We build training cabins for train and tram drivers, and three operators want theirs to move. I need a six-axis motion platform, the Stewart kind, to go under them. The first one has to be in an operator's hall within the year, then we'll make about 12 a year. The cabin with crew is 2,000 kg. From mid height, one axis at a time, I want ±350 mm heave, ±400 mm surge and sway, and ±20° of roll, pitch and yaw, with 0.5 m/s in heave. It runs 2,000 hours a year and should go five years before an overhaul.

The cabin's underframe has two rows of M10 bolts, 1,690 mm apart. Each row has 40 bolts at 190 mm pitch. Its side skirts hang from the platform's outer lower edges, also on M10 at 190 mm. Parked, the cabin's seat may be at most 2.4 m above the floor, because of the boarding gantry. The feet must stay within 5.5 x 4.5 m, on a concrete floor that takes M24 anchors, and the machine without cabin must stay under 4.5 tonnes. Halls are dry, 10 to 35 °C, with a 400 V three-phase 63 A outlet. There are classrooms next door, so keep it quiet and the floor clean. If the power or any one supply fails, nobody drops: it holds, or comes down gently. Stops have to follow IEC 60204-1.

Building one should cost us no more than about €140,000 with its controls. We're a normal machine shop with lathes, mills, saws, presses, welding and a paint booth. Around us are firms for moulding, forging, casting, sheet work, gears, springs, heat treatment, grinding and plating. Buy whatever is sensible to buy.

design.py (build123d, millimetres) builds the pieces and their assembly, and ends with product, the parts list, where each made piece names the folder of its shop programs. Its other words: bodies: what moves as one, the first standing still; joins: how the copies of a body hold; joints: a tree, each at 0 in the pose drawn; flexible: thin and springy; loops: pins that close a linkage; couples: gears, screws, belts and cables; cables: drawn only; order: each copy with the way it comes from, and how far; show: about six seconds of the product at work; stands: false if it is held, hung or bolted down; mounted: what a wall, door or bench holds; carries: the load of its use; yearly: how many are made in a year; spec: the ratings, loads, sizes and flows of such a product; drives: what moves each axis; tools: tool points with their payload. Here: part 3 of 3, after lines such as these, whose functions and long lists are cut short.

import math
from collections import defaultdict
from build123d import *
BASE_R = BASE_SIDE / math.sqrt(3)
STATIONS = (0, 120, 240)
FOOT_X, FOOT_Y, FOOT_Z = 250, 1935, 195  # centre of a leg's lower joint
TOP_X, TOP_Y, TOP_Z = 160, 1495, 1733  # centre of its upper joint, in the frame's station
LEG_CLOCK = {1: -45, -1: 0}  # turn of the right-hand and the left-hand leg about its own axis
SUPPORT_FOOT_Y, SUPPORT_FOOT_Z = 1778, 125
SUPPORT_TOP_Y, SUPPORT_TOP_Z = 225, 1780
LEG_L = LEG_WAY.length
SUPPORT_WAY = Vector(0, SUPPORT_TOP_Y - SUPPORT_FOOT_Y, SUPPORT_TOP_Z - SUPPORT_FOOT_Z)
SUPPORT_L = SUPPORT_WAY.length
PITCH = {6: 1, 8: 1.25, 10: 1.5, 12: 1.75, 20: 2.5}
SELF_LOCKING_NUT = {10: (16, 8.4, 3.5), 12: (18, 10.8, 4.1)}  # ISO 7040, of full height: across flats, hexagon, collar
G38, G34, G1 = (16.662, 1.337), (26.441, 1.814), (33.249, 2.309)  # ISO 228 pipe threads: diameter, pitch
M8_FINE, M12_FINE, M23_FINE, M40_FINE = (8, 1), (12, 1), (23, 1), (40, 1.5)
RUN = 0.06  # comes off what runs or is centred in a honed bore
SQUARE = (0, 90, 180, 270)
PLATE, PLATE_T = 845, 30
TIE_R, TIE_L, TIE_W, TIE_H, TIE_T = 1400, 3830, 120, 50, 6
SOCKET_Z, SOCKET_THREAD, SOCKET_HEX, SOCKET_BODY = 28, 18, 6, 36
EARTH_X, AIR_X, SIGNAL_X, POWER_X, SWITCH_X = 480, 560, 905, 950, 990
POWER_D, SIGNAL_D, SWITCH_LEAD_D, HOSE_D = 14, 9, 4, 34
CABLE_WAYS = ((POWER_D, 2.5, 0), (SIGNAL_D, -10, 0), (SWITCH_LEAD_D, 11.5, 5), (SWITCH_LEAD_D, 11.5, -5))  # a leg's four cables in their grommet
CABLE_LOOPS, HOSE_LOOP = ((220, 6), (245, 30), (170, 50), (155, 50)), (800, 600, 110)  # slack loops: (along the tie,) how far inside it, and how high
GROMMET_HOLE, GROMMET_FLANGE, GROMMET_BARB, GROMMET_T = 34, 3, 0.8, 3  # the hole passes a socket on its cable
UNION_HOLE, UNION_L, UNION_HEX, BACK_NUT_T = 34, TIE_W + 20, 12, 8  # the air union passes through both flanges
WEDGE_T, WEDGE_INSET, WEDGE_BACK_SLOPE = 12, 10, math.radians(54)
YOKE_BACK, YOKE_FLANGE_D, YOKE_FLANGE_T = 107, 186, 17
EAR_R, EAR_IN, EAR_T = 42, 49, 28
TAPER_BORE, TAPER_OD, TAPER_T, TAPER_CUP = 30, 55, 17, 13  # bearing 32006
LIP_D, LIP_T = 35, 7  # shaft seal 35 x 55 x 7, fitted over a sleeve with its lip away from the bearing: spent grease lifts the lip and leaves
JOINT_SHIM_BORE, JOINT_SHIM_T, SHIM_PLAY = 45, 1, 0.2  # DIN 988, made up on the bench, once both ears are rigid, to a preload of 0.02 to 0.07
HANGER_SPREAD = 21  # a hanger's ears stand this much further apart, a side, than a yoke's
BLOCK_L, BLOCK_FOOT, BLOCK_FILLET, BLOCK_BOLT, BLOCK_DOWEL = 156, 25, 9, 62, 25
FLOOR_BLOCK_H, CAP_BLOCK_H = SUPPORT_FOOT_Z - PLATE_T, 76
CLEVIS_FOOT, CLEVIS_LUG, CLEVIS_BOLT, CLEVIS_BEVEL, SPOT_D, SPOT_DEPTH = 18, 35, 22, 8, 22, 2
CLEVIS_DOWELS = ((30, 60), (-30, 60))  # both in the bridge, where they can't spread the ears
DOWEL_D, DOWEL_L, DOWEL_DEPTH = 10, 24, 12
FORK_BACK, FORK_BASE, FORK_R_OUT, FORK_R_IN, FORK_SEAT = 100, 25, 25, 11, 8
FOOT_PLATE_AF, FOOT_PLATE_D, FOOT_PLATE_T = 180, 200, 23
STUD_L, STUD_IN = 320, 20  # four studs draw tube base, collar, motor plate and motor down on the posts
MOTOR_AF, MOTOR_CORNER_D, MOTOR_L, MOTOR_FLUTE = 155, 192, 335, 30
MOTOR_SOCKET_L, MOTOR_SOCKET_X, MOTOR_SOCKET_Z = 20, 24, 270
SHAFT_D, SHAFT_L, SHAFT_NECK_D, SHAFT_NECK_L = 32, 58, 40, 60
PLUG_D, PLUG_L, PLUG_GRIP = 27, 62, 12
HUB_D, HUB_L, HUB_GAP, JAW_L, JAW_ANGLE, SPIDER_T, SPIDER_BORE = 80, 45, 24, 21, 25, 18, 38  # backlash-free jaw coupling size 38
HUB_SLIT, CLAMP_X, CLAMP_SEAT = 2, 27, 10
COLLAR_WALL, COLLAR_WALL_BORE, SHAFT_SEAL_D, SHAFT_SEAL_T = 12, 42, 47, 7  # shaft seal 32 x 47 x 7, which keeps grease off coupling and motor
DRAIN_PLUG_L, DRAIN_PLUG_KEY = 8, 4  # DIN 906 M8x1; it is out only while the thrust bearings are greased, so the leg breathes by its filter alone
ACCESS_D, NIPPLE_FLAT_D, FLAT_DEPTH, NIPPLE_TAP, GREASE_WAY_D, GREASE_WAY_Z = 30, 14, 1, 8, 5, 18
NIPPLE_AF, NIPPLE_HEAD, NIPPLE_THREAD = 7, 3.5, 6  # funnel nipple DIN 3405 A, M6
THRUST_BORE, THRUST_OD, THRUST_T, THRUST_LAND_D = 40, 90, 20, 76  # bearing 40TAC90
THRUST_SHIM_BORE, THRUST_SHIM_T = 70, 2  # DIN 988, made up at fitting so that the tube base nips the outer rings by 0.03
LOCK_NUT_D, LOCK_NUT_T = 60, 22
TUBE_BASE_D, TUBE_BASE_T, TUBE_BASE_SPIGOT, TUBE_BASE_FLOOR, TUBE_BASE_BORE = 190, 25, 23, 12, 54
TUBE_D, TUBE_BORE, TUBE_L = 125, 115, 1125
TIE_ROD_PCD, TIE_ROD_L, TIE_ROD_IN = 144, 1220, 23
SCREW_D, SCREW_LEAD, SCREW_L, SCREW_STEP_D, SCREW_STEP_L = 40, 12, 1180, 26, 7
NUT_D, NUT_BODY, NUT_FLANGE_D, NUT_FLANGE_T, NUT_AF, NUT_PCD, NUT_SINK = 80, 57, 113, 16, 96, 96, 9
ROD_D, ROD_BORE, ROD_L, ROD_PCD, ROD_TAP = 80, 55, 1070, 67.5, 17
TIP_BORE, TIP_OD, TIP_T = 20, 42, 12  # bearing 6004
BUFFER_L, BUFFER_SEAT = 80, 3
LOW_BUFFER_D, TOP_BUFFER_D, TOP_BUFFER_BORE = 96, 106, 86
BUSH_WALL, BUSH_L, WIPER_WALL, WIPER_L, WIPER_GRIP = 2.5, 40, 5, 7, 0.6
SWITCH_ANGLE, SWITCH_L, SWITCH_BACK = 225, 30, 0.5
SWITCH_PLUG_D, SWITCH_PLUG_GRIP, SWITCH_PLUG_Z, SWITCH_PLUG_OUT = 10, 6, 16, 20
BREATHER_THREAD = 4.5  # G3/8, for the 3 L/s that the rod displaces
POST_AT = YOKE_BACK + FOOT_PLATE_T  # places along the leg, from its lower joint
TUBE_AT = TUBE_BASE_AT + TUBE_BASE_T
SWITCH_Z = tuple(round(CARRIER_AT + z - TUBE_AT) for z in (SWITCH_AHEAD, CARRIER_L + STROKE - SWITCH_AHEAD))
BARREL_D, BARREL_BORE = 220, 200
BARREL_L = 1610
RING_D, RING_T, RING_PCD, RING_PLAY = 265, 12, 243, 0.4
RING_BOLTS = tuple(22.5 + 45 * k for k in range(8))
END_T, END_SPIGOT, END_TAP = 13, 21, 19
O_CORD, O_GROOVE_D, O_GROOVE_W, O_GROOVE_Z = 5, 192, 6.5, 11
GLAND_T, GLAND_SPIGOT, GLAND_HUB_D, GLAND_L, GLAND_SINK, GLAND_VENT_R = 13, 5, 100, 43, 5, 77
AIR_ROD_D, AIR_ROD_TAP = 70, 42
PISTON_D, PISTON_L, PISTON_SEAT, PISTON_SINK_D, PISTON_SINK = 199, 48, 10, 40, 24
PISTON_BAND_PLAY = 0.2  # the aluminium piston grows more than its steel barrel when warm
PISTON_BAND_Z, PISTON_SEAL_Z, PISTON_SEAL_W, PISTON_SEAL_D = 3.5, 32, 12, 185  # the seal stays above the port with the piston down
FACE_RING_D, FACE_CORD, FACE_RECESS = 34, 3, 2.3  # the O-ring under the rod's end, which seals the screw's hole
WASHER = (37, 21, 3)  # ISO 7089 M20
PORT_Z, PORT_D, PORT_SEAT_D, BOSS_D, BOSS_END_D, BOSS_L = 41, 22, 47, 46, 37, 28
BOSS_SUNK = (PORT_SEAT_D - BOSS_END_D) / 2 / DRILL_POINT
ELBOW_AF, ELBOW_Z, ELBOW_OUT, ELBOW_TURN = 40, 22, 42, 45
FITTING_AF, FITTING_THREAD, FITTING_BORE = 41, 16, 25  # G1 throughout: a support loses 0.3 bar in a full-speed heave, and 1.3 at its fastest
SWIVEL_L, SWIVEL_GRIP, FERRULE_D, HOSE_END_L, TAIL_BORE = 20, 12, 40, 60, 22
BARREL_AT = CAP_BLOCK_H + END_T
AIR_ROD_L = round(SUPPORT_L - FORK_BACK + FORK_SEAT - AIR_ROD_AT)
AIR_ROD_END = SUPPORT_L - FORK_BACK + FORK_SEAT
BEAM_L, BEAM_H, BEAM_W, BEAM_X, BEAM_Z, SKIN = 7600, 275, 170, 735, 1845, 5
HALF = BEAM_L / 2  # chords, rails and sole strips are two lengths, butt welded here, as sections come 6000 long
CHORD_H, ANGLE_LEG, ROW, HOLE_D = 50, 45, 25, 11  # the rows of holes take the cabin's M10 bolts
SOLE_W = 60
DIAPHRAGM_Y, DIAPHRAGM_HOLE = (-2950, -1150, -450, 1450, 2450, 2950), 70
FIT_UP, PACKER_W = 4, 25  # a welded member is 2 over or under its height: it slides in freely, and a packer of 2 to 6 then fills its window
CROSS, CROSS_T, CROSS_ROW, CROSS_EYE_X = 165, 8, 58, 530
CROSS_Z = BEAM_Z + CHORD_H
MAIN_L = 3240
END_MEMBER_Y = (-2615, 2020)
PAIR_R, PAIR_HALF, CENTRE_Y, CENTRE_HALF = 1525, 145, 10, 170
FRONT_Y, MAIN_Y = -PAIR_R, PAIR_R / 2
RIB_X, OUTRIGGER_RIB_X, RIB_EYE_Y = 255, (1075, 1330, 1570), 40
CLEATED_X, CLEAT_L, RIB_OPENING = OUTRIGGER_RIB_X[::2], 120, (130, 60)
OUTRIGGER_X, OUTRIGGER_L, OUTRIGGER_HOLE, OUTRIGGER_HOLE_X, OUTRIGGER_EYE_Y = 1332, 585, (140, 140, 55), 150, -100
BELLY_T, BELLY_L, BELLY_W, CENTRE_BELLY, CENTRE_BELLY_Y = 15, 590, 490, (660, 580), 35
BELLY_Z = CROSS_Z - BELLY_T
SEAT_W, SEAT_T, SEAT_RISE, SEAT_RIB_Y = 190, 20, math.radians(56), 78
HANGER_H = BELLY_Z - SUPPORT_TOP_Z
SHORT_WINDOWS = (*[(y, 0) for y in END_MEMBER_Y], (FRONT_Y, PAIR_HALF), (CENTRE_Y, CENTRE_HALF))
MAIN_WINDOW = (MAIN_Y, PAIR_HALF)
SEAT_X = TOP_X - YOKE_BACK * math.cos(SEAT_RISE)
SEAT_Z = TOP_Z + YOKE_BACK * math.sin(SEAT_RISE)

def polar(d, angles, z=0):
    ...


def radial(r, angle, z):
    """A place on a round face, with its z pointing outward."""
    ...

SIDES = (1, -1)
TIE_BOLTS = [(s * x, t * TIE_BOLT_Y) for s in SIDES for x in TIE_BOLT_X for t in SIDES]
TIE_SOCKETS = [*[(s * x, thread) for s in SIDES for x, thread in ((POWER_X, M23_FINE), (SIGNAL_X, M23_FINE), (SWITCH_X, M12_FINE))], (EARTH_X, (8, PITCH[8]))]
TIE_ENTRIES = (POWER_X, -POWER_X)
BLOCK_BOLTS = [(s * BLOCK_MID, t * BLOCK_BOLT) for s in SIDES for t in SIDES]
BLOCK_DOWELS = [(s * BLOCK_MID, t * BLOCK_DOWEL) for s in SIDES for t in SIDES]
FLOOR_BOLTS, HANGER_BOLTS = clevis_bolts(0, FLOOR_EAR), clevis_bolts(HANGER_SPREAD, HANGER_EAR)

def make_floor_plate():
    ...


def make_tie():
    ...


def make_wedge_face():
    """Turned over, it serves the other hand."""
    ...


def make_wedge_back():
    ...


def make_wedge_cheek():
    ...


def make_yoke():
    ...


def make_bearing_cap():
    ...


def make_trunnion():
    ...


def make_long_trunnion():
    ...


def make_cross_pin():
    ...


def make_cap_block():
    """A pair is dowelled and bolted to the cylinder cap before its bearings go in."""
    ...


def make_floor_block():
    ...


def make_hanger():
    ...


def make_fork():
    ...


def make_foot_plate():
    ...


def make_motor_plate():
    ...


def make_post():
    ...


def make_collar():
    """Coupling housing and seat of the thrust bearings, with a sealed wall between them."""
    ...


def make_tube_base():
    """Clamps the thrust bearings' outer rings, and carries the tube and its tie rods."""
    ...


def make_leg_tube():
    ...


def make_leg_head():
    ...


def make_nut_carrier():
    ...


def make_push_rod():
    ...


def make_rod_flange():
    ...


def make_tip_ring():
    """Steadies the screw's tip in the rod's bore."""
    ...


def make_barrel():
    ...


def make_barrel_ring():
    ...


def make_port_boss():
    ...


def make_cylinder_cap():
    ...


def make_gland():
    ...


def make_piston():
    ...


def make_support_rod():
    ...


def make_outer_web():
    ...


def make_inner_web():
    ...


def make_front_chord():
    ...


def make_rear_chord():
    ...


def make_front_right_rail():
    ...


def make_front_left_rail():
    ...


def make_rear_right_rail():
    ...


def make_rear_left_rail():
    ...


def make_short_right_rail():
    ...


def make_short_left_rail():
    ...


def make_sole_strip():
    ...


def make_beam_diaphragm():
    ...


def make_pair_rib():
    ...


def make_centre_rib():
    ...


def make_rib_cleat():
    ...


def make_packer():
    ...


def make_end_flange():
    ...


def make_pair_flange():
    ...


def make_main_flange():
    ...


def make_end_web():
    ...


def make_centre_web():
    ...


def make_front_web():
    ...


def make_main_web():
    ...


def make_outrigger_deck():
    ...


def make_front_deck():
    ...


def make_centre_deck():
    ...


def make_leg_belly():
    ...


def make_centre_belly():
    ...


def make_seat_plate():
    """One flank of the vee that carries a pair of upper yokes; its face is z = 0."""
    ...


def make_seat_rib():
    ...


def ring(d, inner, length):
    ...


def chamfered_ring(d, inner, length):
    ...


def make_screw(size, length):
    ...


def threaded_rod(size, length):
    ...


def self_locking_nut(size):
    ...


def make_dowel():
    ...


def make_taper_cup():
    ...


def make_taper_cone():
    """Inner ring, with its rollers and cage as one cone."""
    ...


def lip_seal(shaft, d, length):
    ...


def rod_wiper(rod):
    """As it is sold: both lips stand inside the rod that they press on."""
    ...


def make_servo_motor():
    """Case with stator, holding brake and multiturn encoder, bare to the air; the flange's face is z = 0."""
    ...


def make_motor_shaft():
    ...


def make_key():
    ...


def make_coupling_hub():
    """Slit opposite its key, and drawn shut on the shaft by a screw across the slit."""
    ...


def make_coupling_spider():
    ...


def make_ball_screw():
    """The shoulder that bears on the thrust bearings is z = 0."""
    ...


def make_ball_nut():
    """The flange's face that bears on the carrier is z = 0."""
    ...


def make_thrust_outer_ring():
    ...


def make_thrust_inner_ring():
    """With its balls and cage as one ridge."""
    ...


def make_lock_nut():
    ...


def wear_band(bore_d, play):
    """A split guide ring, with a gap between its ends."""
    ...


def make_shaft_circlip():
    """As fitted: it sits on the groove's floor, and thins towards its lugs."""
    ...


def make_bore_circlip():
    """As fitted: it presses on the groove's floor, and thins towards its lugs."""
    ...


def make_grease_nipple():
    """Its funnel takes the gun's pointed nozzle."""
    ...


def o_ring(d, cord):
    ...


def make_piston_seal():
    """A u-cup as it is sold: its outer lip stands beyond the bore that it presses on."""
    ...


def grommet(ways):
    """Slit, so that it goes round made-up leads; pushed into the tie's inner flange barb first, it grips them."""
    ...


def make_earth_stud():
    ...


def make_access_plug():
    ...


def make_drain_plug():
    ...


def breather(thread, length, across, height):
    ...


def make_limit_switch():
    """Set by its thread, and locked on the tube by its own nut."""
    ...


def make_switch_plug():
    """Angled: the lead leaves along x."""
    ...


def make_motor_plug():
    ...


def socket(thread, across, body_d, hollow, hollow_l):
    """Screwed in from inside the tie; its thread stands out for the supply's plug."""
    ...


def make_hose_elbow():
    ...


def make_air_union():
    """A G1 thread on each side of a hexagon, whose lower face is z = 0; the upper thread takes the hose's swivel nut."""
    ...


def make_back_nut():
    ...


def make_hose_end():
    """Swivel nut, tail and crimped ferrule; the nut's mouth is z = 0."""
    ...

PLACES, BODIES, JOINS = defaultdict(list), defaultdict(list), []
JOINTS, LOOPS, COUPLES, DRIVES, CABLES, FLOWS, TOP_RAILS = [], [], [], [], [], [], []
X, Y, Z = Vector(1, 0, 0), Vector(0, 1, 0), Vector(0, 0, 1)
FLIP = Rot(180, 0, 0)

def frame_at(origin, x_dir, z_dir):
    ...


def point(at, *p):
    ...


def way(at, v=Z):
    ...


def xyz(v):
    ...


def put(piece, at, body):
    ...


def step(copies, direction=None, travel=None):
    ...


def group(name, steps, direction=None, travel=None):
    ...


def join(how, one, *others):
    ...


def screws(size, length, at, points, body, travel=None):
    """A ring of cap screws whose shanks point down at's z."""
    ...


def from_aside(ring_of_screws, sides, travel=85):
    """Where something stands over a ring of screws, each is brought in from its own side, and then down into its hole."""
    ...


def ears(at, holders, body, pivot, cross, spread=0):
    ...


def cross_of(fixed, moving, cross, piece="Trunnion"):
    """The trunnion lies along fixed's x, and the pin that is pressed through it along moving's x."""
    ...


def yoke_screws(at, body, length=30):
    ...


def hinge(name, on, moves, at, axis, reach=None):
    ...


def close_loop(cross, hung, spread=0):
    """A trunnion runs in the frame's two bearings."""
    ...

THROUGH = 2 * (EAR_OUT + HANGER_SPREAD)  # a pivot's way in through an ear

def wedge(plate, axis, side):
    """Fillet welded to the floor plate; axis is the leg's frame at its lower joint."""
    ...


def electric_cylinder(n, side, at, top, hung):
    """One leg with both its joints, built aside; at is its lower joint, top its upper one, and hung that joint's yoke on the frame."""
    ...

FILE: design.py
def air_support(n, station, belly):
    """One support with both its joints, built aside. Returns the steps that set it on the floor plate, that dowel the frame and that bolt the two together."""
    barrel_body, rod, low_cross, top_cross = f"barrel {n}", f"piston {n}", f"support foot {n} cross", f"support head {n} cross"
    at = station * frame_at((0, SUPPORT_FOOT_Y, SUPPORT_FOOT_Z), X, SUPPORT_WAY)
    up, upper_side, across = way(at), way(at, Y), way(at, X)
    floor = station * Pos(0, SUPPORT_FOOT_Y, SUPPORT_FOOT_Z)
    foot, fork_at = at * Rot(0, 0, 90) * FLIP, at * Pos(0, 0, SUPPORT_L) * Rot(0, 0, 90)
    hung = station * Pos(0, SUPPORT_TOP_Y, SUPPORT_TOP_Z)

    def on(t):
        return at * Pos(0, 0, t)

    def dowels(plate, joint, height, body, places=CLEVIS_DOWELS):
        pins = [put("Dowel", joint * Pos(x, y, DOWEL_DEPTH - DOWEL_L - height), body) for x, y in places]
        join("press", plate, *pins)
        return step(pins, way(joint), DOWEL_DEPTH + 5)

    def clevis_screws(length, joint, height, places, body):
        return screws(12, length, joint, [(x, y, CLEVIS_FOOT - SPOT_DEPTH - height) for x, y in places], body)

    air_rod, fork = put("Support rod", on(AIR_ROD_END - AIR_ROD_L), rod), put("Fork", fork_at, rod)
    top_pivot, top_pin = cross_of(hung, fork_at, top_cross, "Long trunnion")
    hanger = put("Hanger", hung * FLIP, "frame")
    inside = [step(air_rod), step(fork, up, 20), screws(20, 50, fork_at, [(0, 0, FORK_BASE - FORK_BACK)], rod),
              step(hanger, up, 150), step(top_pivot, across, THROUGH), step(top_pin, upper_side, THROUGH),
              *ears(fork_at, [fork] * 2, rod, top_pin, top_cross), *ears(hung, [hanger] * 2, "frame", top_pivot, top_cross, HANGER_SPREAD)]

    gland_at = on(BARREL_AT + BARREL_L)
    gland, bush = put("Gland", gland_at, barrel_body), put("Support bush", gland_at * Pos(0, 0, -GLAND_SPIGOT), barrel_body)
    wiper = put("Support wiper", gland_at * Pos(0, 0, GLAND_L - WIPER_L), barrel_body)
    join("press", gland, bush, wiper)
    inside += group(f"gland {n}", [step(gland), step(bush, -up, 50), step(wiper, up, 15),
                                   step(put("Support breather", gland_at * Pos(0, -GLAND_VENT_R, GLAND_T), barrel_body), up, 20)], -up, BARREL_L)

    piston_at = on(AIR_ROD_END - AIR_ROD_L - PISTON_L + PISTON_SEAT)
    piston, seal = put("Piston", piston_at, rod), put("Piston seal", piston_at * Pos(0, 0, PISTON_SEAL_Z), rod)
    join("press", piston, seal)  # stretched over the land and onto the groove's floor
    under = piston_at * Pos(0, 0, PISTON_SINK) * FLIP
    band = put("Piston wear band", piston_at * Pos(0, 0, PISTON_BAND_Z), rod)
    join("snap", piston, band)
    face_ring = put("Piston O-ring", piston_at * Pos(0, 0, PISTON_L - PISTON_SEAT - FACE_RECESS / 2), rod)
    inside += [*group(f"sealed piston {n}", [step(piston), step(seal, up, 35), step(band, -up, 45), step(face_ring, up, PISTON_SEAT + 5)], -up, PISTON_SEAT + 5),
               step(put("Piston washer", under, rod), -up, PISTON_SINK + 5), screws(20, 50, under, [(0, 0, WASHER[2])], rod, 80)]

    barrel = put("Barrel", on(BARREL_AT), barrel_body)
    rings = [put("Barrel ring", on(BARREL_AT + z), barrel_body) for z in (0, BARREL_L - RING_T)]
    port = at * radial(BARREL_D / 2 - BOSS_SUNK, 270, BARREL_AT + PORT_Z)
    boss = put("Port boss", port, barrel_body)
    join("weld", barrel, *rings, boss)
    cap, floor_block = put("Cylinder cap", on(BARREL_AT), barrel_body), put("Floor block", floor, "base")
    cap_blocks = [put("Cap block", frame_at(point(foot, s * EAR_IN, 0, 0), way(foot, Y) * s, way(foot, X) * s), barrel_body) for s in SIDES]
    cap_ring = put("Cap O-ring", on(BARREL_AT + O_GROOVE_Z + O_GROOVE_W / 2), barrel_body)
    join("press", cap, cap_ring)  # stretched into its groove
    low_pivot, low_pin = cross_of(floor, foot, low_cross)
    cap_steps = [step(cap), step(cap_ring, up, 25), dowels(cap, foot, CAP_BLOCK_H, barrel_body, BLOCK_DOWELS), step(cap_blocks, -up, DOWEL_DEPTH + 5),
                 screws(12, 40, foot, [(x, y, BLOCK_FOOT - CAP_BLOCK_H) for x, y in BLOCK_BOLTS], barrel_body)]
    foot_steps = [step(floor_block, -up, 150), step(low_pivot, across, THROUGH), step(low_pin, upper_side, THROUGH),
                  *ears(foot, cap_blocks, barrel_body, low_pin, low_cross), *ears(floor, [floor_block] * 2, "base", low_pivot, low_cross)]
    turn = math.radians(ELBOW_TURN)
    elbow = frame_at(point(port, 0, 0, BOSS_L), up * math.sin(turn) - across * math.cos(turn), way(port))
    aside = [step(barrel), step(rings[0], -up, 30), step(rings[1], up, 30), step(boss, way(port), 20), *group(f"piston {n}", inside, up, BARREL_L),
             *from_aside(screws(10, 20, gland_at, polar(RING_PCD, RING_BOLTS, GLAND_T - GLAND_SINK), barrel_body, 35), [way(at, Vector(p)) for p in polar(2, RING_BOLTS)]),
             *group(f"cap {n}", cap_steps, -up, 40), screws(10, 25, on(CAP_BLOCK_H) * FLIP, polar(RING_PCD, RING_BOLTS), barrel_body),
             *foot_steps, step(put("Hose elbow", elbow, barrel_body), way(port), 20)]
    setting = [dowels(f"Floor plate-{n}", floor, FLOOR_BLOCK_H, "base"), *group(f"support {n}", aside, Z, 100),
               *from_aside(clevis_screws(40, floor, FLOOR_BLOCK_H, FLOOR_BOLTS, "base"), [across * math.copysign(1, x) for x, _ in FLOOR_BOLTS])]
    bolting = clevis_screws(30, hung * FLIP, HANGER_H, HANGER_BOLTS, "frame")

    hinge(f"support foot {n} trunnion", "base", low_cross, at.position, across, SUPPORT_SWINGS[0])
    hinge(f"support foot {n} pin", low_cross, barrel_body, at.position, upper_side, SUPPORT_SWINGS[1])
    low = point(piston_at, 0, 0, 0) - at.position
    travel = [BARREL_AT + END_SPIGOT - low.length, BARREL_AT + BARREL_L - GLAND_SPIGOT - PISTON_L - low.length]
    JOINTS.append({"name": f"support {n}", "type": "turn-slide", "on": barrel_body, "moves": rod, "at": xyz(gland_at.position), "axis": xyz(up), "range": travel})
    hinge(f"support head {n} pin", rod, top_cross, hung.position, upper_side, SUPPORT_SWINGS[2])
    close_loop(top_cross, hung, HANGER_SPREAD)
    hose_end = elbow * radial(ELBOW_OUT - SWIVEL_GRIP, 0, ELBOW_Z)
    FLOWS.append({"of": "air", "bar": AIR_BAR, "in": xyz(point(hose_end, 0, 0, HOSE_END_L - 3)), "out": xyz(point(at, 0, 0, BARREL_AT + PORT_Z)), "bore": TAIL_BORE - 2})
    return setting, dowels(belly, hung * FLIP, HANGER_H, "frame"), bolting, hose_end


def cable(d, finish, *points):
    CABLES.append({"d": d, "finish": finish, "through": [[body, xyz(point(at, *p)), xyz(way(at, Vector(v).normalized()))] for body, at, p, v in points]})


def entry(tie, x):
    """A grommet's place in the tie's inner flange; its z points into the channel, and its x away from the tie's middle."""
    return tie * frame_at((x, -TIE_W / 2, SOCKET_Z), X if x > 0 else -X, Y)


def into_tie(tie, side, rank):
    """A slack loop by the floor, through the grommet that grips it, and across the channel into its socket."""
    d, x, y = CABLE_WAYS[rank]
    grip, socket_x = entry(tie, -side * POWER_X), (POWER_X, SIGNAL_X, SWITCH_X, SWITCH_X)[rank]
    inside, high = CABLE_LOOPS[rank]
    loop = (-side * (POWER_X + 170), -TIE_W / 2 - inside, high)
    return [("base", tie, loop, X * side), ("base", grip, (x, y, -GROMMET_T - d), Z), ("base", grip, (x, y, TIE_T + GROMMET_T), Z),
            ("base", grip, (socket_x - POWER_X, y / 2, TIE_W - TIE_T - SOCKET_BODY), Z)]


def leg_cables(n, at, tie, side, plugs, switch_plugs):
    leg = f"leg {n}"
    for rank, (plug, d, finish) in enumerate(zip(plugs, (POWER_D, SIGNAL_D), ("orange rubber", "green rubber"))):
        cable(d, finish, (leg, plug, (0, 0, PLUG_L), Z), *into_tie(tie, side, rank))
    on_tube, on_box = (TUBE_D + SWITCH_LEAD_D) / 2 + 1, FOOT_PLATE_D / 2 + 12
    corner = at * Rot(0, 0, SWITCH_ANGLE)
    low_switch, top_switch = (TUBE_AT + z for z in SWITCH_Z)
    for k, plug in enumerate(switch_plugs):  # cable ties, which aren't drawn, hold the leads to a tie rod and a post
        beside = 3 * k * SWITCH_LEAD_D
        path = [((on_tube, 0, top_switch - 160), -Z), ((on_tube, 0, low_switch + 180), -Z), ((on_box, beside, low_switch + 50), -Z)] if k else []
        path += [((on_box, beside, TUBE_AT + 30), -Z), ((on_box, beside, POST_AT + 160), -Z), ((on_box + 70, beside, POST_AT + 90), X)]
        cable(SWITCH_LEAD_D, "black rubber", (leg, plug, (SWITCH_PLUG_OUT, 0, SWITCH_PLUG_Z), X), *[(leg, corner, p, v) for p, v in path], *into_tie(tie, side, 2 + k))


def air_hose(n, upper_end, tie):
    """A made-up hose with a swivel nut at each end; its loop leaves slack for the support's swing."""
    seat = entry(tie, AIR_X) * FLIP
    lower_end = seat * Pos(0, 0, UNION_HEX + FITTING_THREAD - SWIVEL_GRIP)
    along, inside, high = HOSE_LOOP
    cable(HOSE_D, "blue rubber", (f"barrel {n}", upper_end, (0, 0, HOSE_END_L), Z), ("base", tie, (along, -TIE_W / 2 - inside, high), (-1, 0, -0.5)),
          ("base", lower_end, (0, 0, HOSE_END_L), -Z))
    return [step(put("Back nut", entry(tie, AIR_X) * Pos(0, 0, TIE_T), "base"), Z, TIE_H), step(put("Air union", seat, "base"), way(seat), UNION_L + 5),
            step(put("Hose end", lower_end, "base"), way(seat), 20), step(put("Hose end", upper_end, f"barrel {n}"), way(upper_end), 20)]

def main_beam(side):
    """A box of two webs and two chords, with rail angles along its edges; stitch welded, the lengths butt welded in the middle."""
    x, top = side * BEAM_X, BEAM_Z + BEAM_H
    out = X * side
    chords = [[put(piece, frame_at((x, 0, z), Y, Z * s), "frame") for piece in ("Front chord", "Rear chord")] for z, s in ((CROSS_Z, -1), (top - CHORD_H, 1))]
    webs = [put(piece, frame_at((x + s * side * (BEAM_W - SKIN) / 2 - SKIN / 2, 0, BEAM_Z), Y, X), "frame") for piece, s in (("Outer web", 1), ("Inner web", -1))]
    plates = [put("Beam diaphragm", frame_at((x, y, BEAM_Z + BEAM_H / 2), X, -Y), "frame") for y in DIAPHRAGM_Y]
    steps = [step(webs[0]), step(chords[0][0], -out, 50), step(chords[0][1], -out, 50), step(plates, -out, 50),
             step(chords[1][0], -out, 50), step(chords[1][1], -out, 50), step(webs[1], -out, 50)]
    for pair in chords:
        join("weld", *pair)
    for web in webs:
        join("weld", web, *chords[0], *chords[1])
    join("weld", webs[0], *plates)
    rails = [(s, top, "right" if s > 0 else "left", Z * -1 if s > 0 else X * -1, "Front") for s in SIDES]
    rails.append((-side, BEAM_Z, "right" if side > 0 else "left", Z if side > 0 else X, "Short"))
    for s, z, hand, z_dir, front in rails:
        lengths = [put(f"{part} {hand} rail", frame_at((x + s * BEAM_W / 2, 0, z), Y, z_dir), "frame") for part in (front, "Rear")]
        join("weld", webs[s != side], *lengths)
        join("weld", *lengths)
        TOP_RAILS.extend(lengths if z == top else ())
        steps += [step(length, X * s, 30) for length in lengths]
    soles = [put("Sole strip", frame_at((x + side * (BEAM_W / 2 + ANGLE_LEG - SOLE_W / 2), y, BEAM_Z - SKIN), Y, Z), "frame") for y in (-HALF, 0)]
    join("weld", webs[0], *soles)
    join("weld", *soles)
    return [*steps, step(soles, -Z, 30)], webs


def cross_member(y, flange, web):
    """An H section, fillet welded from three plates."""
    flanges = [put(flange, Pos(0, y, z), "frame") for z in (CROSS_Z, CROSS_Z + CROSS - CROSS_T)]
    upright = put(web, frame_at((0, y + SKIN / 2, CROSS_Z + CROSS / 2), X, -Y), "frame")
    join("weld", upright, *flanges)
    return flanges, upright, [step(flanges[0]), step(upright, Z, 30), step(flanges[1], Z, 30)]


def cross_pair(name, y, half, flange, web, rib, rib_x):
    near, far = (cross_member(y + s * half, flange, web) for s in (-1, 1))
    ribs = [put(rib, frame_at((s * x - SKIN / 2, y, CROSS_Z + CROSS / 2), Y, X), "frame") for x in rib_x for s in SIDES]
    cleats = []
    for plate, (x, s) in zip(ribs, [(x, s) for x in rib_x for s in SIDES]):
        join("weld", plate, near[1], far[1])
        if x in (RIB_X, *CLEATED_X):  # an angle in each corner, on the rib's outer side
            for upright, t in ((near[1], -1), (far[1], 1)):
                heel = (s * (x + SKIN / 2), y + t * (half - SKIN / 2), CROSS_Z + CROSS / 2)
                cleats.append(put("Rib cleat", frame_at(heel, Z * -s * t, Y * -t), "frame"))
                join("weld", cleats[-1], plate, upright)
    return [*near[0], *far[0]], [*near[2], step(ribs, Y, CROSS), step(cleats[::2], Y, CROSS), step(cleats[1::2], Y, CROSS), *group(f"{name} far member", far[2], Y, CROSS)]


def ladder_frame():
    left, left_webs = main_beam(-1)
    right, right_webs = main_beam(1)
    members = {f"end member {k + 1}": cross_member(y, "End flange", "End web")[::2] for k, y in enumerate(END_MEMBER_Y)}
    members["front pair"] = cross_pair("front", FRONT_Y, PAIR_HALF, "Pair flange", "Front web", "Pair rib", [RIB_X])
    members["centre pair"] = cross_pair("centre", CENTRE_Y, CENTRE_HALF, "Pair flange", "Centre web", "Centre rib", [RIB_X])
    members["main pair"] = cross_pair("main", MAIN_Y, PAIR_HALF, "Main flange", "Main web", "Pair rib", OUTRIGGER_RIB_X)
    steps, packing = left, []
    for (name, (flanges, aside)), (y, half) in zip(members.items(), (*SHORT_WINDOWS, MAIN_WINDOW)):
        through = name == "main pair"
        steps += group(name, aside, X, MAIN_L / 2 if through else BEAM_W + 30)
        for side, webs in ((-1, left_webs), (1, right_webs)):
            for web, s in list(zip(webs, SIDES))[not through:]:
                join("weld", web, *flanges[::2])
                for top, t in zip(flanges[1::2], (-1, 1)):
                    packer = put("Packer", frame_at((side * (BEAM_X + s * (BEAM_W - SKIN) / 2), y + t * half, CROSS_Z + CROSS), Y, Z), "frame")
                    join("weld", packer, web, top)
                    packing.append(step(packer, X * side * s, ANGLE_LEG + PACKER_W))
    steps += [*group("right beam", right, X, MAIN_L / 2), *packing]
    deck_z, bellies = CROSS_Z + CROSS, []
    for name, piece, at in (("main pair", "Outrigger deck", Pos(-OUTRIGGER_X, MAIN_Y) * Rot(0, 0, 180)), ("front pair", "Front deck", Pos(0, FRONT_Y)),
                            ("main pair", "Outrigger deck", Pos(OUTRIGGER_X, MAIN_Y)), ("centre pair", "Centre deck", Pos(0, CENTRE_Y))):
        above = put(piece, at * Pos(0, 0, deck_z), "frame")
        below = put("Centre belly", Pos(0, CENTRE_BELLY_Y, BELLY_Z), "frame") if name == "centre pair" else put("Leg belly", at * Pos(0, 0, BELLY_Z), "frame")
        join("weld", above, *members[name][0][1::2])
        join("weld", below, *members[name][0][::2])
        steps += [step(above, Z, 30), step(below, -Z, 30)]
        bellies.append(below)
    seat_at = {}
    for a, belly in zip(STATIONS, bellies):
        station = Rot(0, 0, a + 60)
        ribs = [put("Seat rib", station * frame_at((0, TOP_Y + y, BELLY_Z), X, -Y), "frame") for y in (SEAT_RIB_Y + WEDGE_T, -SEAT_RIB_Y)]
        join("weld", belly, *ribs)
        steps.append(step(ribs, -Z, 30))
        flanks = []
        for s in SIDES:
            seat_at[a + 60, s] = station * frame_at((s * SEAT_X, TOP_Y, SEAT_Z), Y * s, (s * math.cos(SEAT_RISE), 0, -math.sin(SEAT_RISE)))
            flanks.append(put("Seat plate", seat_at[a + 60, s], "frame"))
            join("weld", flanks[-1], belly, *ribs)
            steps.append(step(flanks[-1], way(seat_at[a + 60, s]), 30))
        join("weld", *flanks)
    return steps, seat_at, bellies[-1]


# 4.6 kW servo motor on a 12 lead: N m, top rpm and efficiency
MOTOR_RATED, MOTOR_PEAK, MOTOR_RPM, EFFICIENCY = 22, 44, 3000, 0.9
THRUST_PER_NM = 2 * math.pi * EFFICIENCY * 1000 / SCREW_LEAD
FOOT_SWING, HEAD_PIN_SWING, HEAD_TRUNNION_SWING = [-40, 40], [-35, 54], [-35, 48]
SUPPORT_SWINGS = ([-30, 12], [-27, 27], [-35, 35])  # foot trunnion, foot pin, head pin
PAYLOAD, AIR_BAR, BARREL_BAR = 2000, 6, 10  # kg; the receiver's relief valve; a barrel's rating, which covers that and the line's loss

frame_steps, SEATS, centre_belly = ladder_frame()
welding, bolting, setting, hanging, piping, LEG_ENDS = [], [], [], [], [], []
floor_plates = [put("Floor plate", Rot(0, 0, a) * Pos(0, BASE_R, 0), "base") for a in STATIONS]
TIES = {a + 60: Rot(0, 0, a + 60) * Pos(0, TIE_R, PLATE_T) for a in STATIONS}
for tie in TIES.values():
    channel = put("Tie", tie, "base")
    grommets = [put("Cable grommet", entry(tie, x), "base") for x in TIE_ENTRIES]
    join("snap", channel, *grommets)
    bolting += [step(channel, Z, 200), screws(12, 30, tie, [(x, y, TIE_T) for x, y in TIE_BOLTS], "base"), step(grommets, -way(tie, Y), 30)]
    inward = [tie * Pos(x, TIE_W / 2 - TIE_T, SOCKET_Z) * Rot(90, 0, 0) for x, _ in TIE_SOCKETS]
    kinds = (*("Power socket", "Encoder socket", "Switch socket") * 2, "Earth stud")
    bolting.append(step([put(kind, at, "base") for kind, at in zip(kinds, inward)], way(inward[0]), SOCKET_THREAD + 5))

for k, a in enumerate(STATIONS):
    for side in SIDES:
        n, top_station = len(LEG_ENDS) + 1, (a - 60 * side) % 360
        low = point(Rot(0, 0, a), side * FOOT_X, FOOT_Y, FOOT_Z)
        high = point(Rot(0, 0, top_station), -side * TOP_X, TOP_Y, TOP_Z)
        along = (high - low).normalized()
        level = frame_at(low, Z.cross(along), along)
        at = level * Rot(0, 0, LEG_CLOCK[side])
        hung = SEATS[top_station, -side] * Pos(0, 0, YOKE_BACK) * Rot(0, 0, 90)
        top = frame_at(high, way(hung, X).cross(along), along)
        welding += wedge(floor_plates[k], level, side)
        hinge(f"foot {n} trunnion", "base", f"foot {n} cross", low, way(at, Y), FOOT_SWING)
        hinge(f"foot {n} pin", f"foot {n} cross", f"leg {n}", low, way(at, X), FOOT_SWING)
        leg_steps, plugs, switch_plugs = electric_cylinder(n, side, at, top, hung)
        leg_cables(n, at, TIES[top_station], side, plugs, switch_plugs)
        hinge(f"head {n} pin", f"rod {n}", f"head {n} cross", high, way(top, X), HEAD_PIN_SWING)
        if n == 1:
            hinge("head 1 trunnion", "head 1 cross", "frame", high, way(hung, X), HEAD_TRUNNION_SWING)
        else:
            close_loop(f"head {n} cross", hung)
        setting += leg_steps
        hanging += yoke_screws(hung, "frame")
        LEG_ENDS.append((low, high))

for k, a in enumerate(STATIONS):
    support_steps, frame_dowels, hanger_screws, hose_end = air_support(k + 1, Rot(0, 0, a), centre_belly)
    setting = support_steps + setting
    frame_steps.append(frame_dowels)
    hanging.append(hanger_screws)
    piping += air_hose(k + 1, hose_end, TIES[a + 60])

ORDER = [step(floor_plates), *welding, *bolting, *setting, *group("frame", frame_steps, Z, 300), *hanging, *piping]


def pose(seconds, surge=0, sway=0, heave=0, roll=0, pitch=0, yaw=0):
    """The six strokes for a pose of the frame, taken about the middle of its upper joints at mid height."""
    middle = Vector(0, 0, TOP_Z)
    moved = Pos(middle + Vector(sway, surge, MID_HEIGHT + heave)) * Rot(pitch, roll, yaw) * Pos(-middle)
    return {"move": {f"leg {n}.slide": round((point(moved, high) - low).length - LEG_L, 1) for n, (low, high) in enumerate(LEG_ENDS, 1)}, "seconds": seconds}


MID_HEIGHT = 535
SHOW = [pose(1.2), pose(1, pitch=15), pose(1.2, roll=15, heave=100), pose(1.2, yaw=20), pose(1, surge=350, sway=-200), pose(1, heave=400), pose(1.8, heave=-MID_HEIGHT)]
SCREW_SIZES = ((6, 16), (6, 25), (6, 35), (8, 20), (8, 30), (10, 20), (10, 25), (10, 30), (10, 55), (12, 30), (12, 40), (20, 50))

if __name__ == "__main__":
    def copies(name, piece):
        return [at * piece for at in PLACES[name]]

    assembly = Compound(children=[
        *copies("Floor plate", make_floor_plate()),  # Floor plate
        *copies("Tie", make_tie()),  # Tie
        *copies("Wedge face", make_wedge_face()),  # Wedge face
        *copies("Wedge back", make_wedge_back()),  # Wedge back
        *copies("Wedge cheek", make_wedge_cheek()),  # Wedge cheek
        *copies("Yoke", make_yoke()),  # Yoke
        *copies("Bearing cap", make_bearing_cap()),  # Bearing cap
        *copies("Trunnion", make_trunnion()),  # Trunnion
        *copies("Long trunnion", make_long_trunnion()),  # Long trunnion
        *copies("Cross pin", make_cross_pin()),  # Cross pin
        *copies("Floor block", make_floor_block()),  # Floor block
        *copies("Cap block", make_cap_block()),  # Cap block
        *copies("Fork", make_fork()),  # Fork
        *copies("Hanger", make_hanger()),  # Hanger
        *copies("Foot plate", make_foot_plate()),  # Foot plate
        *copies("Motor plate", make_motor_plate()),  # Motor plate
        *copies("Post", make_post()),  # Post
        *copies("Collar", make_collar()),  # Collar
        *copies("Tube base", make_tube_base()),  # Tube base
        *copies("Leg tube", make_leg_tube()),  # Leg tube
        *copies("Leg head", make_leg_head()),  # Leg head
        *copies("Nut carrier", make_nut_carrier()),  # Nut carrier
        *copies("Push rod", make_push_rod()),  # Push rod
        *copies("Rod flange", make_rod_flange()),  # Rod flange
        *copies("Tip ring", make_tip_ring()),  # Tip ring
        *copies("Barrel", make_barrel()),  # Barrel
        *copies("Barrel ring", make_barrel_ring()),  # Barrel ring
        *copies("Port boss", make_port_boss()),  # Port boss
        *copies("Cylinder cap", make_cylinder_cap()),  # Cylinder cap
        *copies("Gland", make_gland()),  # Gland
        *copies("Piston", make_piston()),  # Piston
        *copies("Support rod", make_support_rod()),  # Support rod
        *copies("Outer web", make_outer_web()),  # Outer web
        *copies("Inner web", make_inner_web()),  # Inner web
        *copies("Front chord", make_front_chord()),  # Front chord
        *copies("Rear chord", make_rear_chord()),  # Rear chord
        *copies("Front right rail", make_front_right_rail()),  # Front right rail
        *copies("Front left rail", make_front_left_rail()),  # Front left rail
        *copies("Rear right rail", make_rear_right_rail()),  # Rear right rail
        *copies("Rear left rail", make_rear_left_rail()),  # Rear left rail
        *copies("Short right rail", make_short_right_rail()),  # Short right rail
        *copies("Short left rail", make_short_left_rail()),  # Short left rail
        *copies("Sole strip", make_sole_strip()),  # Sole strip
        *copies("Beam diaphragm", make_beam_diaphragm()),  # Beam diaphragm
        *copies("End flange", make_end_flange()),  # End flange
        *copies("Pair flange", make_pair_flange()),  # Pair flange
        *copies("Main flange", make_main_flange()),  # Main flange
        *copies("End web", make_end_web()),  # End web
        *copies("Centre web", make_centre_web()),  # Centre web
        *copies("Front web", make_front_web()),  # Front web
        *copies("Main web", make_main_web()),  # Main web
        *copies("Pair rib", make_pair_rib()),  # Pair rib
        *copies("Centre rib", make_centre_rib()),  # Centre rib
        *copies("Rib cleat", make_rib_cleat()),  # Rib cleat
        *copies("Packer", make_packer()),  # Packer
        *copies("Outrigger deck", make_outrigger_deck()),  # Outrigger deck
        *copies("Front deck", make_front_deck()),  # Front deck
        *copies("Centre deck", make_centre_deck()),  # Centre deck
        *copies("Leg belly", make_leg_belly()),  # Leg belly
        *copies("Centre belly", make_centre_belly()),  # Centre belly
        *copies("Seat plate", make_seat_plate()),  # Seat plate
        *copies("Seat rib", make_seat_rib()),  # Seat rib
        *copies("Servo motor", make_servo_motor()),  # Servo motor
        *copies("Motor shaft", make_motor_shaft()),  # Motor shaft
        *copies("Key", make_key()),  # Key
        *copies("Coupling hub", make_coupling_hub()),  # Coupling hub
        *copies("Coupling spider", make_coupling_spider()),  # Coupling spider
        *copies("Ball screw", make_ball_screw()),  # Ball screw
        *copies("Ball nut", make_ball_nut()),  # Ball nut
        *copies("Thrust bearing outer ring", make_thrust_outer_ring()),  # Thrust bearing outer ring
        *copies("Thrust bearing inner ring", make_thrust_inner_ring()),  # Thrust bearing inner ring
        *copies("Thrust shim", ring(THRUST_OD - SHIM_PLAY, THRUST_SHIM_BORE, THRUST_SHIM_T)),  # Thrust shim
        *copies("Lock nut", make_lock_nut()),  # Lock nut
        *copies("Collar seal", lip_seal(SHAFT_D, SHAFT_SEAL_D, SHAFT_SEAL_T)),  # Collar seal
        *copies("Tip bearing", chamfered_ring(TIP_OD, TIP_BORE, TIP_T)),  # Tip bearing
        *copies("Shaft circlip", make_shaft_circlip()),  # Shaft circlip
        *copies("Bore circlip", make_bore_circlip()),  # Bore circlip
        *copies("Carrier wear band", wear_band(TUBE_BORE, RUN)),  # Carrier wear band
        *copies("Lower buffer", ring(LOW_BUFFER_D, TUBE_BASE_BORE, BUFFER_L)),  # Lower buffer
        *copies("Upper buffer", ring(TOP_BUFFER_D, TOP_BUFFER_BORE, BUFFER_L)),  # Upper buffer
        *copies("Leg bush", chamfered_ring(ROD_D + 2 * BUSH_WALL, ROD_D, BUSH_L)),  # Leg bush
        *copies("Leg wiper", rod_wiper(ROD_D)),  # Leg wiper
        *copies("Tie rod", threaded_rod(12, TIE_ROD_L)),  # Tie rod
        *copies("Tie nut", self_locking_nut(12)),  # Tie nut
        *copies("Motor stud", threaded_rod(10, STUD_L)),  # Motor stud
        *copies("Stud nut", self_locking_nut(10)),  # Stud nut
        *copies("Limit switch", make_limit_switch()),  # Limit switch
        *copies("Switch plug", make_switch_plug()),  # Switch plug
        *copies("Leg breather", breather(G38, BREATHER_THREAD, 22, 10)),  # Leg breather
        *copies("Drain plug", make_drain_plug()),  # Drain plug
        *copies("Access plug", make_access_plug()),  # Access plug
        *copies("Grease nipple", make_grease_nipple()),  # Grease nipple
        *copies("Power plug", make_motor_plug()),  # Power plug
        *copies("Encoder plug", make_motor_plug()),  # Encoder plug
        *copies("Power socket", socket(M23_FINE, 27, 24, 19, 12)),  # Power socket
        *copies("Encoder socket", socket(M23_FINE, 27, 22, 19, 12)),  # Encoder socket
        *copies("Switch socket", socket(M12_FINE, 17, 14, 9, 9)),  # Switch socket
        *copies("Air union", make_air_union()),  # Air union
        *copies("Back nut", make_back_nut()),  # Back nut
        *copies("Earth stud", make_earth_stud()),  # Earth stud
        *copies("Cable grommet", grommet(CABLE_WAYS)),  # Cable grommet
        *copies("Hose elbow", make_hose_elbow()),  # Hose elbow
        *copies("Hose end", make_hose_end()),  # Hose end
        *copies("Joint bearing cup", make_taper_cup()),  # Joint bearing cup
        *copies("Joint bearing cone", make_taper_cone()),  # Joint bearing cone
        *copies("Joint shim", ring(TAPER_OD - SHIM_PLAY, JOINT_SHIM_BORE, JOINT_SHIM_T)),  # Joint shim
        *copies("Joint seal", lip_seal(LIP_D, TAPER_OD, LIP_T)),  # Joint seal
        *copies("Dowel", make_dowel()),  # Dowel
        *copies("Piston seal", make_piston_seal()),  # Piston seal
        *copies("Piston wear band", wear_band(BARREL_BORE, PISTON_BAND_PLAY)),  # Piston wear band
        *copies("Piston O-ring", o_ring(FACE_RING_D, FACE_CORD)),  # Piston O-ring
        *copies("Piston washer", ring(*WASHER)),  # Piston washer
        *copies("Cap O-ring", o_ring(BARREL_BORE, O_CORD)),  # Cap O-ring
        *copies("Support bush", chamfered_ring(AIR_ROD_D + 2 * BUSH_WALL, AIR_ROD_D, BUSH_L)),  # Support bush
        *copies("Support wiper", rod_wiper(AIR_ROD_D)),  # Support wiper
        *copies("Support breather", breather(G34, FITTING_THREAD, 32, 12)),  # Support breather
        *copies("Screw M6x16", make_screw(6, 16)),  # Screw M6x16
        *copies("Screw M6x25", make_screw(6, 25)),  # Screw M6x25
        *copies("Screw M6x35", make_screw(6, 35)),  # Screw M6x35
        *copies("Screw M8x20", make_screw(8, 20)),  # Screw M8x20
        *copies("Screw M8x30", make_screw(8, 30)),  # Screw M8x30
        *copies("Screw M10x20", make_screw(10, 20)),  # Screw M10x20
        *copies("Screw M10x25", make_screw(10, 25)),  # Screw M10x25
        *copies("Screw M10x30", make_screw(10, 30)),  # Screw M10x30
        *copies("Screw M10x55", make_screw(10, 55)),  # Screw M10x55
        *copies("Screw M12x30", make_screw(12, 30)),  # Screw M12x30
        *copies("Screw M12x40", make_screw(12, 40)),  # Screw M12x40
        *copies("Screw M20x50", make_screw(20, 50)),  # Screw M20x50
    ])

S235, S355, C45, CRMO = "mild steel S235", "structural steel S355", "steel C45", "alloy steel 42CrMo4"
TAN, PURPLE, TEAL, GREY, DARK, WHITE = (f"{colour} paint" for colour in ("#c4ad96", "#b784b7", "#8fc4c2", "#8c8c8c", "#454545", "#e4e4e4"))
BLACKENED, LINED = "blackened steel", "mild steel strip with sintered bronze and PTFE lining"
SERVO = "AC servo motor 155 frame, self-cooled, 400 V, 4.6 kW, 22 N m at 2000 rpm, 3000 rpm at most, with 24 V spring brake 48 N m, PTC thermal protector and multiturn absolute encoder"
BALL_SCREW = "ball screw and preloaded nut 40 x 12, 1180 long, ends machined, 50 kN dynamic, 90 kN static"
THRUST_BEARING = "angular contact ball screw support bearing 40TAC90, 40 x 90 x 20, 59 kN"
JOINT_BEARING = "tapered roller bearing 32006 X, greased, 30 x 55 x 17, static 44 kN"


def made(name, material, finish, *threads):
    return {name: {"folder": name.lower().replace(" ", "_"), "material": material, "finish": finish, **({"threads": list(threads)} if threads else {})}}


def thread(male, size, start, end):
    return {"male": male, "d": size[0], "pitch": size[1], "from": list(start), "to": list(end)}


def nut_thread(size):
    return thread(False, (size, PITCH[size]), (0, 0, 0), (0, 0, sum(SELF_LOCKING_NUT[size][1:])))


def bought(name, material, finish, grams, *threads):
    return {"bought": name, "material": material, "finish": finish, "grams": grams, **({"threads": list(threads)} if threads else {})}


product = {
    "name": "Six-axis Stewart motion platform with three air supports",
    "yearly": 12,
    "pieces": {
        **made("Floor plate", S235, GREY),
        **made("Tie", S235, WHITE),
        **made("Wedge face", S235, GREY),
        **made("Wedge back", S235, GREY),
        **made("Wedge cheek", S235, GREY),
        **made("Yoke", "cast steel", GREY),
        **made("Bearing cap", C45, GREY),
        **made("Trunnion", CRMO, BLACKENED),
        **made("Long trunnion", CRMO, BLACKENED),
        **made("Cross pin", CRMO, BLACKENED),
        **made("Floor block", "cast steel", DARK),
        **made("Cap block", S355, TEAL),
        **made("Fork", S355, TEAL),
        **made("Hanger", "cast steel", TAN),
        **made("Foot plate", S355, DARK),
        **made("Motor plate", S355, PURPLE),
        **made("Post", C45, BLACKENED),
        **made("Collar", S355, PURPLE),
        **made("Tube base", C45, DARK, *[thread(False, (12, PITCH[12]), (x, y, TUBE_BASE_T), (x, y, 0)) for x, y, _ in polar(TIE_ROD_PCD, SQUARE)]),
        **made("Leg tube", S355, PURPLE, *[thread(False, M8_FINE, *polar(TUBE_D, [SWITCH_ANGLE], z), *polar(TUBE_BORE, [SWITCH_ANGLE], z)) for z in SWITCH_Z]),
        **made("Leg head", C45, DARK),
        **made("Nut carrier", C45, BLACKENED),
        **made("Push rod", C45, "chrome"),
        **made("Rod flange", C45, DARK),
        **made("Tip ring", "acetal (POM)", "white plastic"),
        **made("Barrel", S355, TEAL),
        **made("Barrel ring", S355, TEAL),
        **made("Port boss", S355, TEAL),
        **made("Cylinder cap", S355, TEAL),
        **made("Gland", S355, TEAL),
        **made("Piston", "aluminium 6061-T6", "aluminium"),
        **made("Support rod", C45, "chrome"),
        **made("Outer web", S355, TAN),
        **made("Inner web", S355, TAN),
        **made("Front chord", S355, TAN),
        **made("Rear chord", S355, TAN),
        **made("Front right rail", S355, TAN),
        **made("Front left rail", S355, TAN),
        **made("Rear right rail", S355, TAN),
        **made("Rear left rail", S355, TAN),
        **made("Short right rail", S355, TAN),
        **made("Short left rail", S355, TAN),
        **made("Sole strip", S355, TAN),
        **made("Beam diaphragm", S355, TAN),
        **made("End flange", S355, TAN),
        **made("Pair flange", S355, TAN),
        **made("Main flange", S355, TAN),
        **made("End web", S355, TAN),
        **made("Centre web", S355, TAN),
        **made("Front web", S355, TAN),
        **made("Main web", S355, TAN),
        **made("Pair rib", S355, TAN),
        **made("Centre rib", S355, TAN),
        **made("Rib cleat", S355, TAN),
        **made("Packer", S355, TAN),
        **made("Outrigger deck", S355, TAN),
        **made("Front deck", S355, TAN),
        **made("Centre deck", S355, TAN),
        **made("Leg belly", S355, TAN),
        **made("Centre belly", S355, TAN),
        **made("Seat plate", S355, TAN),
        **made("Seat rib", S355, TAN),
        "Servo motor": bought(SERVO, "aluminium", PURPLE, 30500, *[thread(True, M23_FINE, (s * MOTOR_SOCKET_X, -MOTOR_AF / 2, -MOTOR_SOCKET_Z), (s * MOTOR_SOCKET_X, -MOTOR_AF / 2 - MOTOR_SOCKET_L, -MOTOR_SOCKET_Z)) for s in SIDES]),
        "Motor shaft": bought(SERVO, "steel", "bright steel", 950),
        "Key": bought("parallel key DIN6885 A 10 x 8 x 40, steel C45", "steel C45", "bright steel", 24),
        "Coupling hub": bought("slit clamp hub of a backlash-free jaw coupling size 38, bore 32 with keyway, 115 N m by friction", "aluminium", "aluminium", 550, thread(False, (8, PITCH[8]), (-CLAMP_X, -HUB_SLIT / 2, -HUB_L / 2), (-CLAMP_X, -math.sqrt(HUB_D ** 2 / 4 - CLAMP_X ** 2), -HUB_L / 2))),
        "Coupling spider": bought("preloaded spider of a backlash-free jaw coupling size 38, 98 Shore A, 325 N m", "polyurethane rubber", "red rubber", 45),
        "Ball screw": bought(BALL_SCREW, "bearing steel", "bright steel", 12000, thread(True, M40_FINE, (0, 0, -2 * THRUST_T - LOCK_NUT_T - 4), (0, 0, 1 - 2 * THRUST_T))),
        "Ball nut": bought(BALL_SCREW, "bearing steel", "grey steel", 2450, thread(False, (6, PITCH[6]), (0, NUT_AF / 2, -NUT_FLANGE_T / 2), (0, NUT_AF / 2 - NIPPLE_TAP, -NUT_FLANGE_T / 2))),
        "Thrust bearing outer ring": bought(THRUST_BEARING, "bearing steel 100Cr6", "ground steel", 340),
        "Thrust bearing inner ring": bought(THRUST_BEARING, "bearing steel 100Cr6", "ground steel", 330),
        "Thrust shim": bought("shim ring pack DIN 988 70 x 90, 2 thick, in steps of 0.05", "spring steel", "bright steel", 39),
        "Lock nut": bought("precision lock nut M40x1.5, self-locking", "steel", BLACKENED, 260, thread(False, M40_FINE, (0, 0, 0), (0, 0, -LOCK_NUT_T))),
        "Collar seal": bought("rotary shaft seal 32 x 47 x 7, type A, nbr", "rubber NBR", "black rubber", 13),
        "Tip bearing": {"bought": "BEARING 6004"},
        "Shaft circlip": bought("shaft circlip DIN 471 20 x 1.2, groove 19 x 1.3", "spring steel", BLACKENED, 1.3),
        "Bore circlip": bought("bore circlip DIN 472 42 x 1.75, groove 44.5 x 1.85", "spring steel", BLACKENED, 5.4),
        "Carrier wear band": {**bought("split guide ring 115 x 112 x 25, PTFE with bronze", "PTFE", "#c9a66b plastic", 32), "flexible": True},
        "Lower buffer": bought("polyurethane ring buffer 96 x 54 x 80, 60 Shore D, 4 kN/mm, 1800 J", "polyurethane rubber", "#8a2f24 rubber", 465),
        "Upper buffer": bought("polyurethane ring buffer 106 x 86 x 80, 70 Shore D, 4 kN/mm, 1800 J", "polyurethane rubber", "#8a2f24 rubber", 290),
        "Leg bush": bought("wrapped composite bush 80 x 85 x 40", LINED, "bronze", 195),
        "Leg wiper": bought("double-lip rod wiper seal 80 x 90 x 7, metal case", "rubber NBR", "black rubber", 25),
        "Tie rod": {"bought": f"ROD M12x{TIE_ROD_L}", "finish": BLACKENED},
        "Tie nut": bought("self-locking nut ISO 7040 M12, class 10", "steel", BLACKENED, 17, nut_thread(12)),
        "Motor stud": {"bought": f"ROD M10x{STUD_L}", "finish": BLACKENED},
        "Stud nut": bought("self-locking nut ISO 7040 M10, class 10", "steel", BLACKENED, 11, nut_thread(10)),
        "Limit switch": bought("inductive proximity switch M8x1, 24 V, PNP normally closed, 3 mm, with lock nut and M8 connector", "stainless steel", "stainless steel", 15, thread(True, M8_FINE, (0, 0, 0), (0, 0, SWITCH_L))),
        "Switch plug": bought("angled M8 plug, 3 poles, keyed, moulded on its lead", "TPU", "black plastic", 6, thread(False, M8_FINE, (0, 0, 0), (0, 0, SWITCH_PLUG_GRIP))),
        "Leg breather": bought("sintered bronze breather G3/8", "bronze", "bronze", 28, thread(True, G38, (0, 0, 0), (0, 0, -BREATHER_THREAD))),
        "Drain plug": bought("taper screw plug DIN906 M8x1, steel, hexagon socket 4", "zinc steel", "zinc steel", 2.5, thread(True, M8_FINE, (0, 0, 0), (0, 0, -DRAIN_PLUG_L))),
        "Access plug": bought("push-in hole plug 30", "TPE", "black plastic", 7),
        "Grease nipple": bought("funnel grease nipple M6, DIN 3405 A", "zinc steel", "zinc steel", 2.2, thread(True, (6, PITCH[6]), (0, 0, -NIPPLE_THREAD), (0, 0, 0))),
        "Power plug": bought("M23 power plug, 6 poles, keyed, 630 V 30 A", "zinc", "nickel", 110, thread(False, M23_FINE, (0, 0, 0), (0, 0, PLUG_GRIP))),
        "Encoder plug": bought("M23 signal plug, 12 poles, keyed", "zinc", "nickel", 100, thread(False, M23_FINE, (0, 0, 0), (0, 0, PLUG_GRIP))),
        "Power socket": bought("M23 power panel socket, 6 poles, keyed, 630 V 30 A", "zinc", "nickel", 95, thread(True, M23_FINE, (0, 0, 0), (0, 0, -SOCKET_THREAD))),
        "Encoder socket": bought("M23 signal panel socket, 12 poles, keyed", "zinc", "nickel", 85, thread(True, M23_FINE, (0, 0, 0), (0, 0, -SOCKET_THREAD))),
        "Switch socket": bought("M12 A panel socket, 4 poles, 250 V 4 A", "brass", "nickel", 30, thread(True, M12_FINE, (0, 0, 0), (0, 0, -SOCKET_THREAD))),
        "Air union": bought("long bulkhead nipple G1, 16 bar", "zinc steel", "zinc steel", 540, thread(True, G1, (0, 0, 0), (0, 0, -UNION_L)), thread(True, G1, (0, 0, UNION_HEX), (0, 0, UNION_HEX + FITTING_THREAD))),
        "Back nut": bought("back nut G1", "zinc steel", "zinc steel", 37, thread(False, G1, (0, 0, 0), (0, 0, BACK_NUT_T))),
        "Earth stud": bought("earthing stud M8 x 18 with serrated head", "zinc steel", "zinc steel", 13, thread(True, (8, PITCH[8]), (0, 0, 0), (0, 0, -SOCKET_THREAD))),
        "Cable grommet": bought("slit strain relief grommet for cables of 14, 9, 4 and 4, for a hole of 34 in 6 mm", "rubber EPDM", "black rubber", 11),
        "Hose elbow": bought("elbow fitting R1 male to G1 male, 16 bar", "zinc steel", "zinc steel", 470, thread(True, G1, (0, 0, 0), (0, 0, -FITTING_THREAD)), thread(True, G1, (ELBOW_OUT, 0, ELBOW_Z), (ELBOW_OUT - FITTING_THREAD, 0, ELBOW_Z))),
        "Hose end": bought("hose fitting with swivel nut G1 and crimp ferrule, hose 25 mm", "zinc steel", "zinc steel", 300, thread(False, G1, (0, 0, 0), (0, 0, SWIVEL_GRIP))),
        "Joint bearing cup": bought(JOINT_BEARING, "bearing steel 100Cr6", "ground steel", 55),
        "Joint bearing cone": bought(JOINT_BEARING, "bearing steel 100Cr6", "ground steel", 115),
        "Joint shim": bought("shim ring pack DIN 988 45 x 55, 1 thick, in steps of 0.05", "spring steel", "bright steel", 6),
        "Joint seal": bought("rotary shaft seal 35 x 55 x 7, type A, nbr", "rubber NBR", "black rubber", 20),
        "Dowel": {"bought": f"ISO2338 {DOWEL_D}x{DOWEL_L}"},
        "Piston seal": bought("pneumatic piston seal 200 x 185 x 11, polyurethane u-cup", "polyurethane rubber", "blue rubber", 55),
        "Piston wear band": {**bought("split guide ring 200 x 197 x 25, PTFE with bronze", "PTFE", "#c9a66b plastic", 55), "flexible": True},
        "Piston O-ring": {"bought": f"ORING {FACE_RING_D - 2 * FACE_CORD}x{FACE_CORD}"},
        "Piston washer": {"bought": "ISO7089 M20"},
        "Cap O-ring": {"bought": f"ORING {BARREL_BORE - 2 * O_CORD}x{O_CORD}"},

        "Support bush": bought("wrapped composite bush 70 x 75 x 40", LINED, "bronze", 170),
        "Support wiper": bought("double-lip rod wiper seal 70 x 80 x 7, metal case", "rubber NBR", "black rubber", 22),
        "Support breather": bought("sintered bronze breather G3/4", "bronze", "bronze", 75, thread(True, G34, (0, 0, 0), (0, 0, -FITTING_THREAD))),
        **{f"Screw M{d}x{length}": {"bought": f"ISO4762 M{d}x{length}", "finish": BLACKENED} for d, length in SCREW_SIZES},
    },
    "bodies": {"base": BODIES["base"], **BODIES},
    "joins": JOINS,
    # All 64 poses with every leg at an end of its stroke lie inside these ranges, and no pieces meet in them, nor with every leg 30 into its
    # buffer (a stalled motor presses 5): the buffers act before any joint or support comes to its end.
    "joints": JOINTS,
    "loops": LOOPS,
    "couples": COUPLES,
    "drives": DRIVES,
    "tools": [{"on": "Centre deck-1", "at": [0, 0, BEAM_Z + BEAM_H], "payload_kg": PAYLOAD}],
    # The cabinet stands apart; its leads end at the sockets in the ties. Supply: 400 V three-phase through 63 A fuses, an isolator and a contactor.
    # 560 V DC link, with a brake chopper and a resistor for 60 kJ: six servo drives, each fused at 25 A, 12 A rated and 24 A peak, each to its motor
    #   (10.5 A rated, 21 A peak) by the orange cable (4 x 4 mm2, M23 plugs of 30 A).
    # 24 V, 20 A from the cabinet's supply: six brakes of 1.1 A, each from its drive's brake output (2 A fuse) by a 2 x 1 mm2 pair in the orange cable;
    #   twelve limit switches of 15 mA, each to a safety input of its drive by a black lead (3 x 0.34 mm2, M8 plug, M12 socket).
    #   While a switch is tripped, the drive brakes any move toward that end down to 50 mm/s. A safety speed monitor, apart from the drive's
    #   controller, watches that ramp: if a leg doesn't follow it, it cuts the drives' torque and drops the brakes.
    # 10 V, 0.2 A from each drive: its motor's encoder and thermal protector, by the green cable (M23 plugs, 12 poles).
    # A battery in the cabinet backs the link and the 24 V: after a power cut the drives bring the platform down to park.
    # Earth: each leg by its motor's fourth core, and each tie by 16 mm2 to its stud. The cabin brings its own, which bonds the frame.
    # The stop buttons and the gate of the fence round the machine open a safety relay: the drives stop the legs, and after 0.3 s it drops the brakes,
    #   the drives' torque and the contactor (stop category 1).
    # Air: 4.9 bar from a receiver with a 6 bar relief valve and a dump valve, by the blue hose under each support's piston. No valve stands between
    #   a barrel and these two, so air is never shut in, and no flow limits a support's speed. If a hose fails, inside the fence, the supports vent and
    #   the legs take the load (17 kN at most, with one support empty or all); under 4 bar a pressure switch shuts the feed and has the platform parked.
    # The motors have no fan: their cases stand bare to the air, as their rating asks.
    "cables": CABLES,
    "order": ORDER,
    "show": SHOW,
    "stands": False,
    "mounted": floor_plates,  # by M24 anchors, which belong to the floor
    "carries": [{"on": TOP_RAILS, "newtons": 9.81 * PAYLOAD}],
    "spec": {
        "grams": 4000000,
        "size": [None, BEAM_L, BEAM_Z + BEAM_H],
        "volts": 400,
        "watts": 6 * 4600,  # each motor takes its sixth through its own plug
        "flows": FLOWS,
        "loads": [{"in": f"Barrel-{n}", "bar": BARREL_BAR} for n in (1, 2, 3)],
    },
}
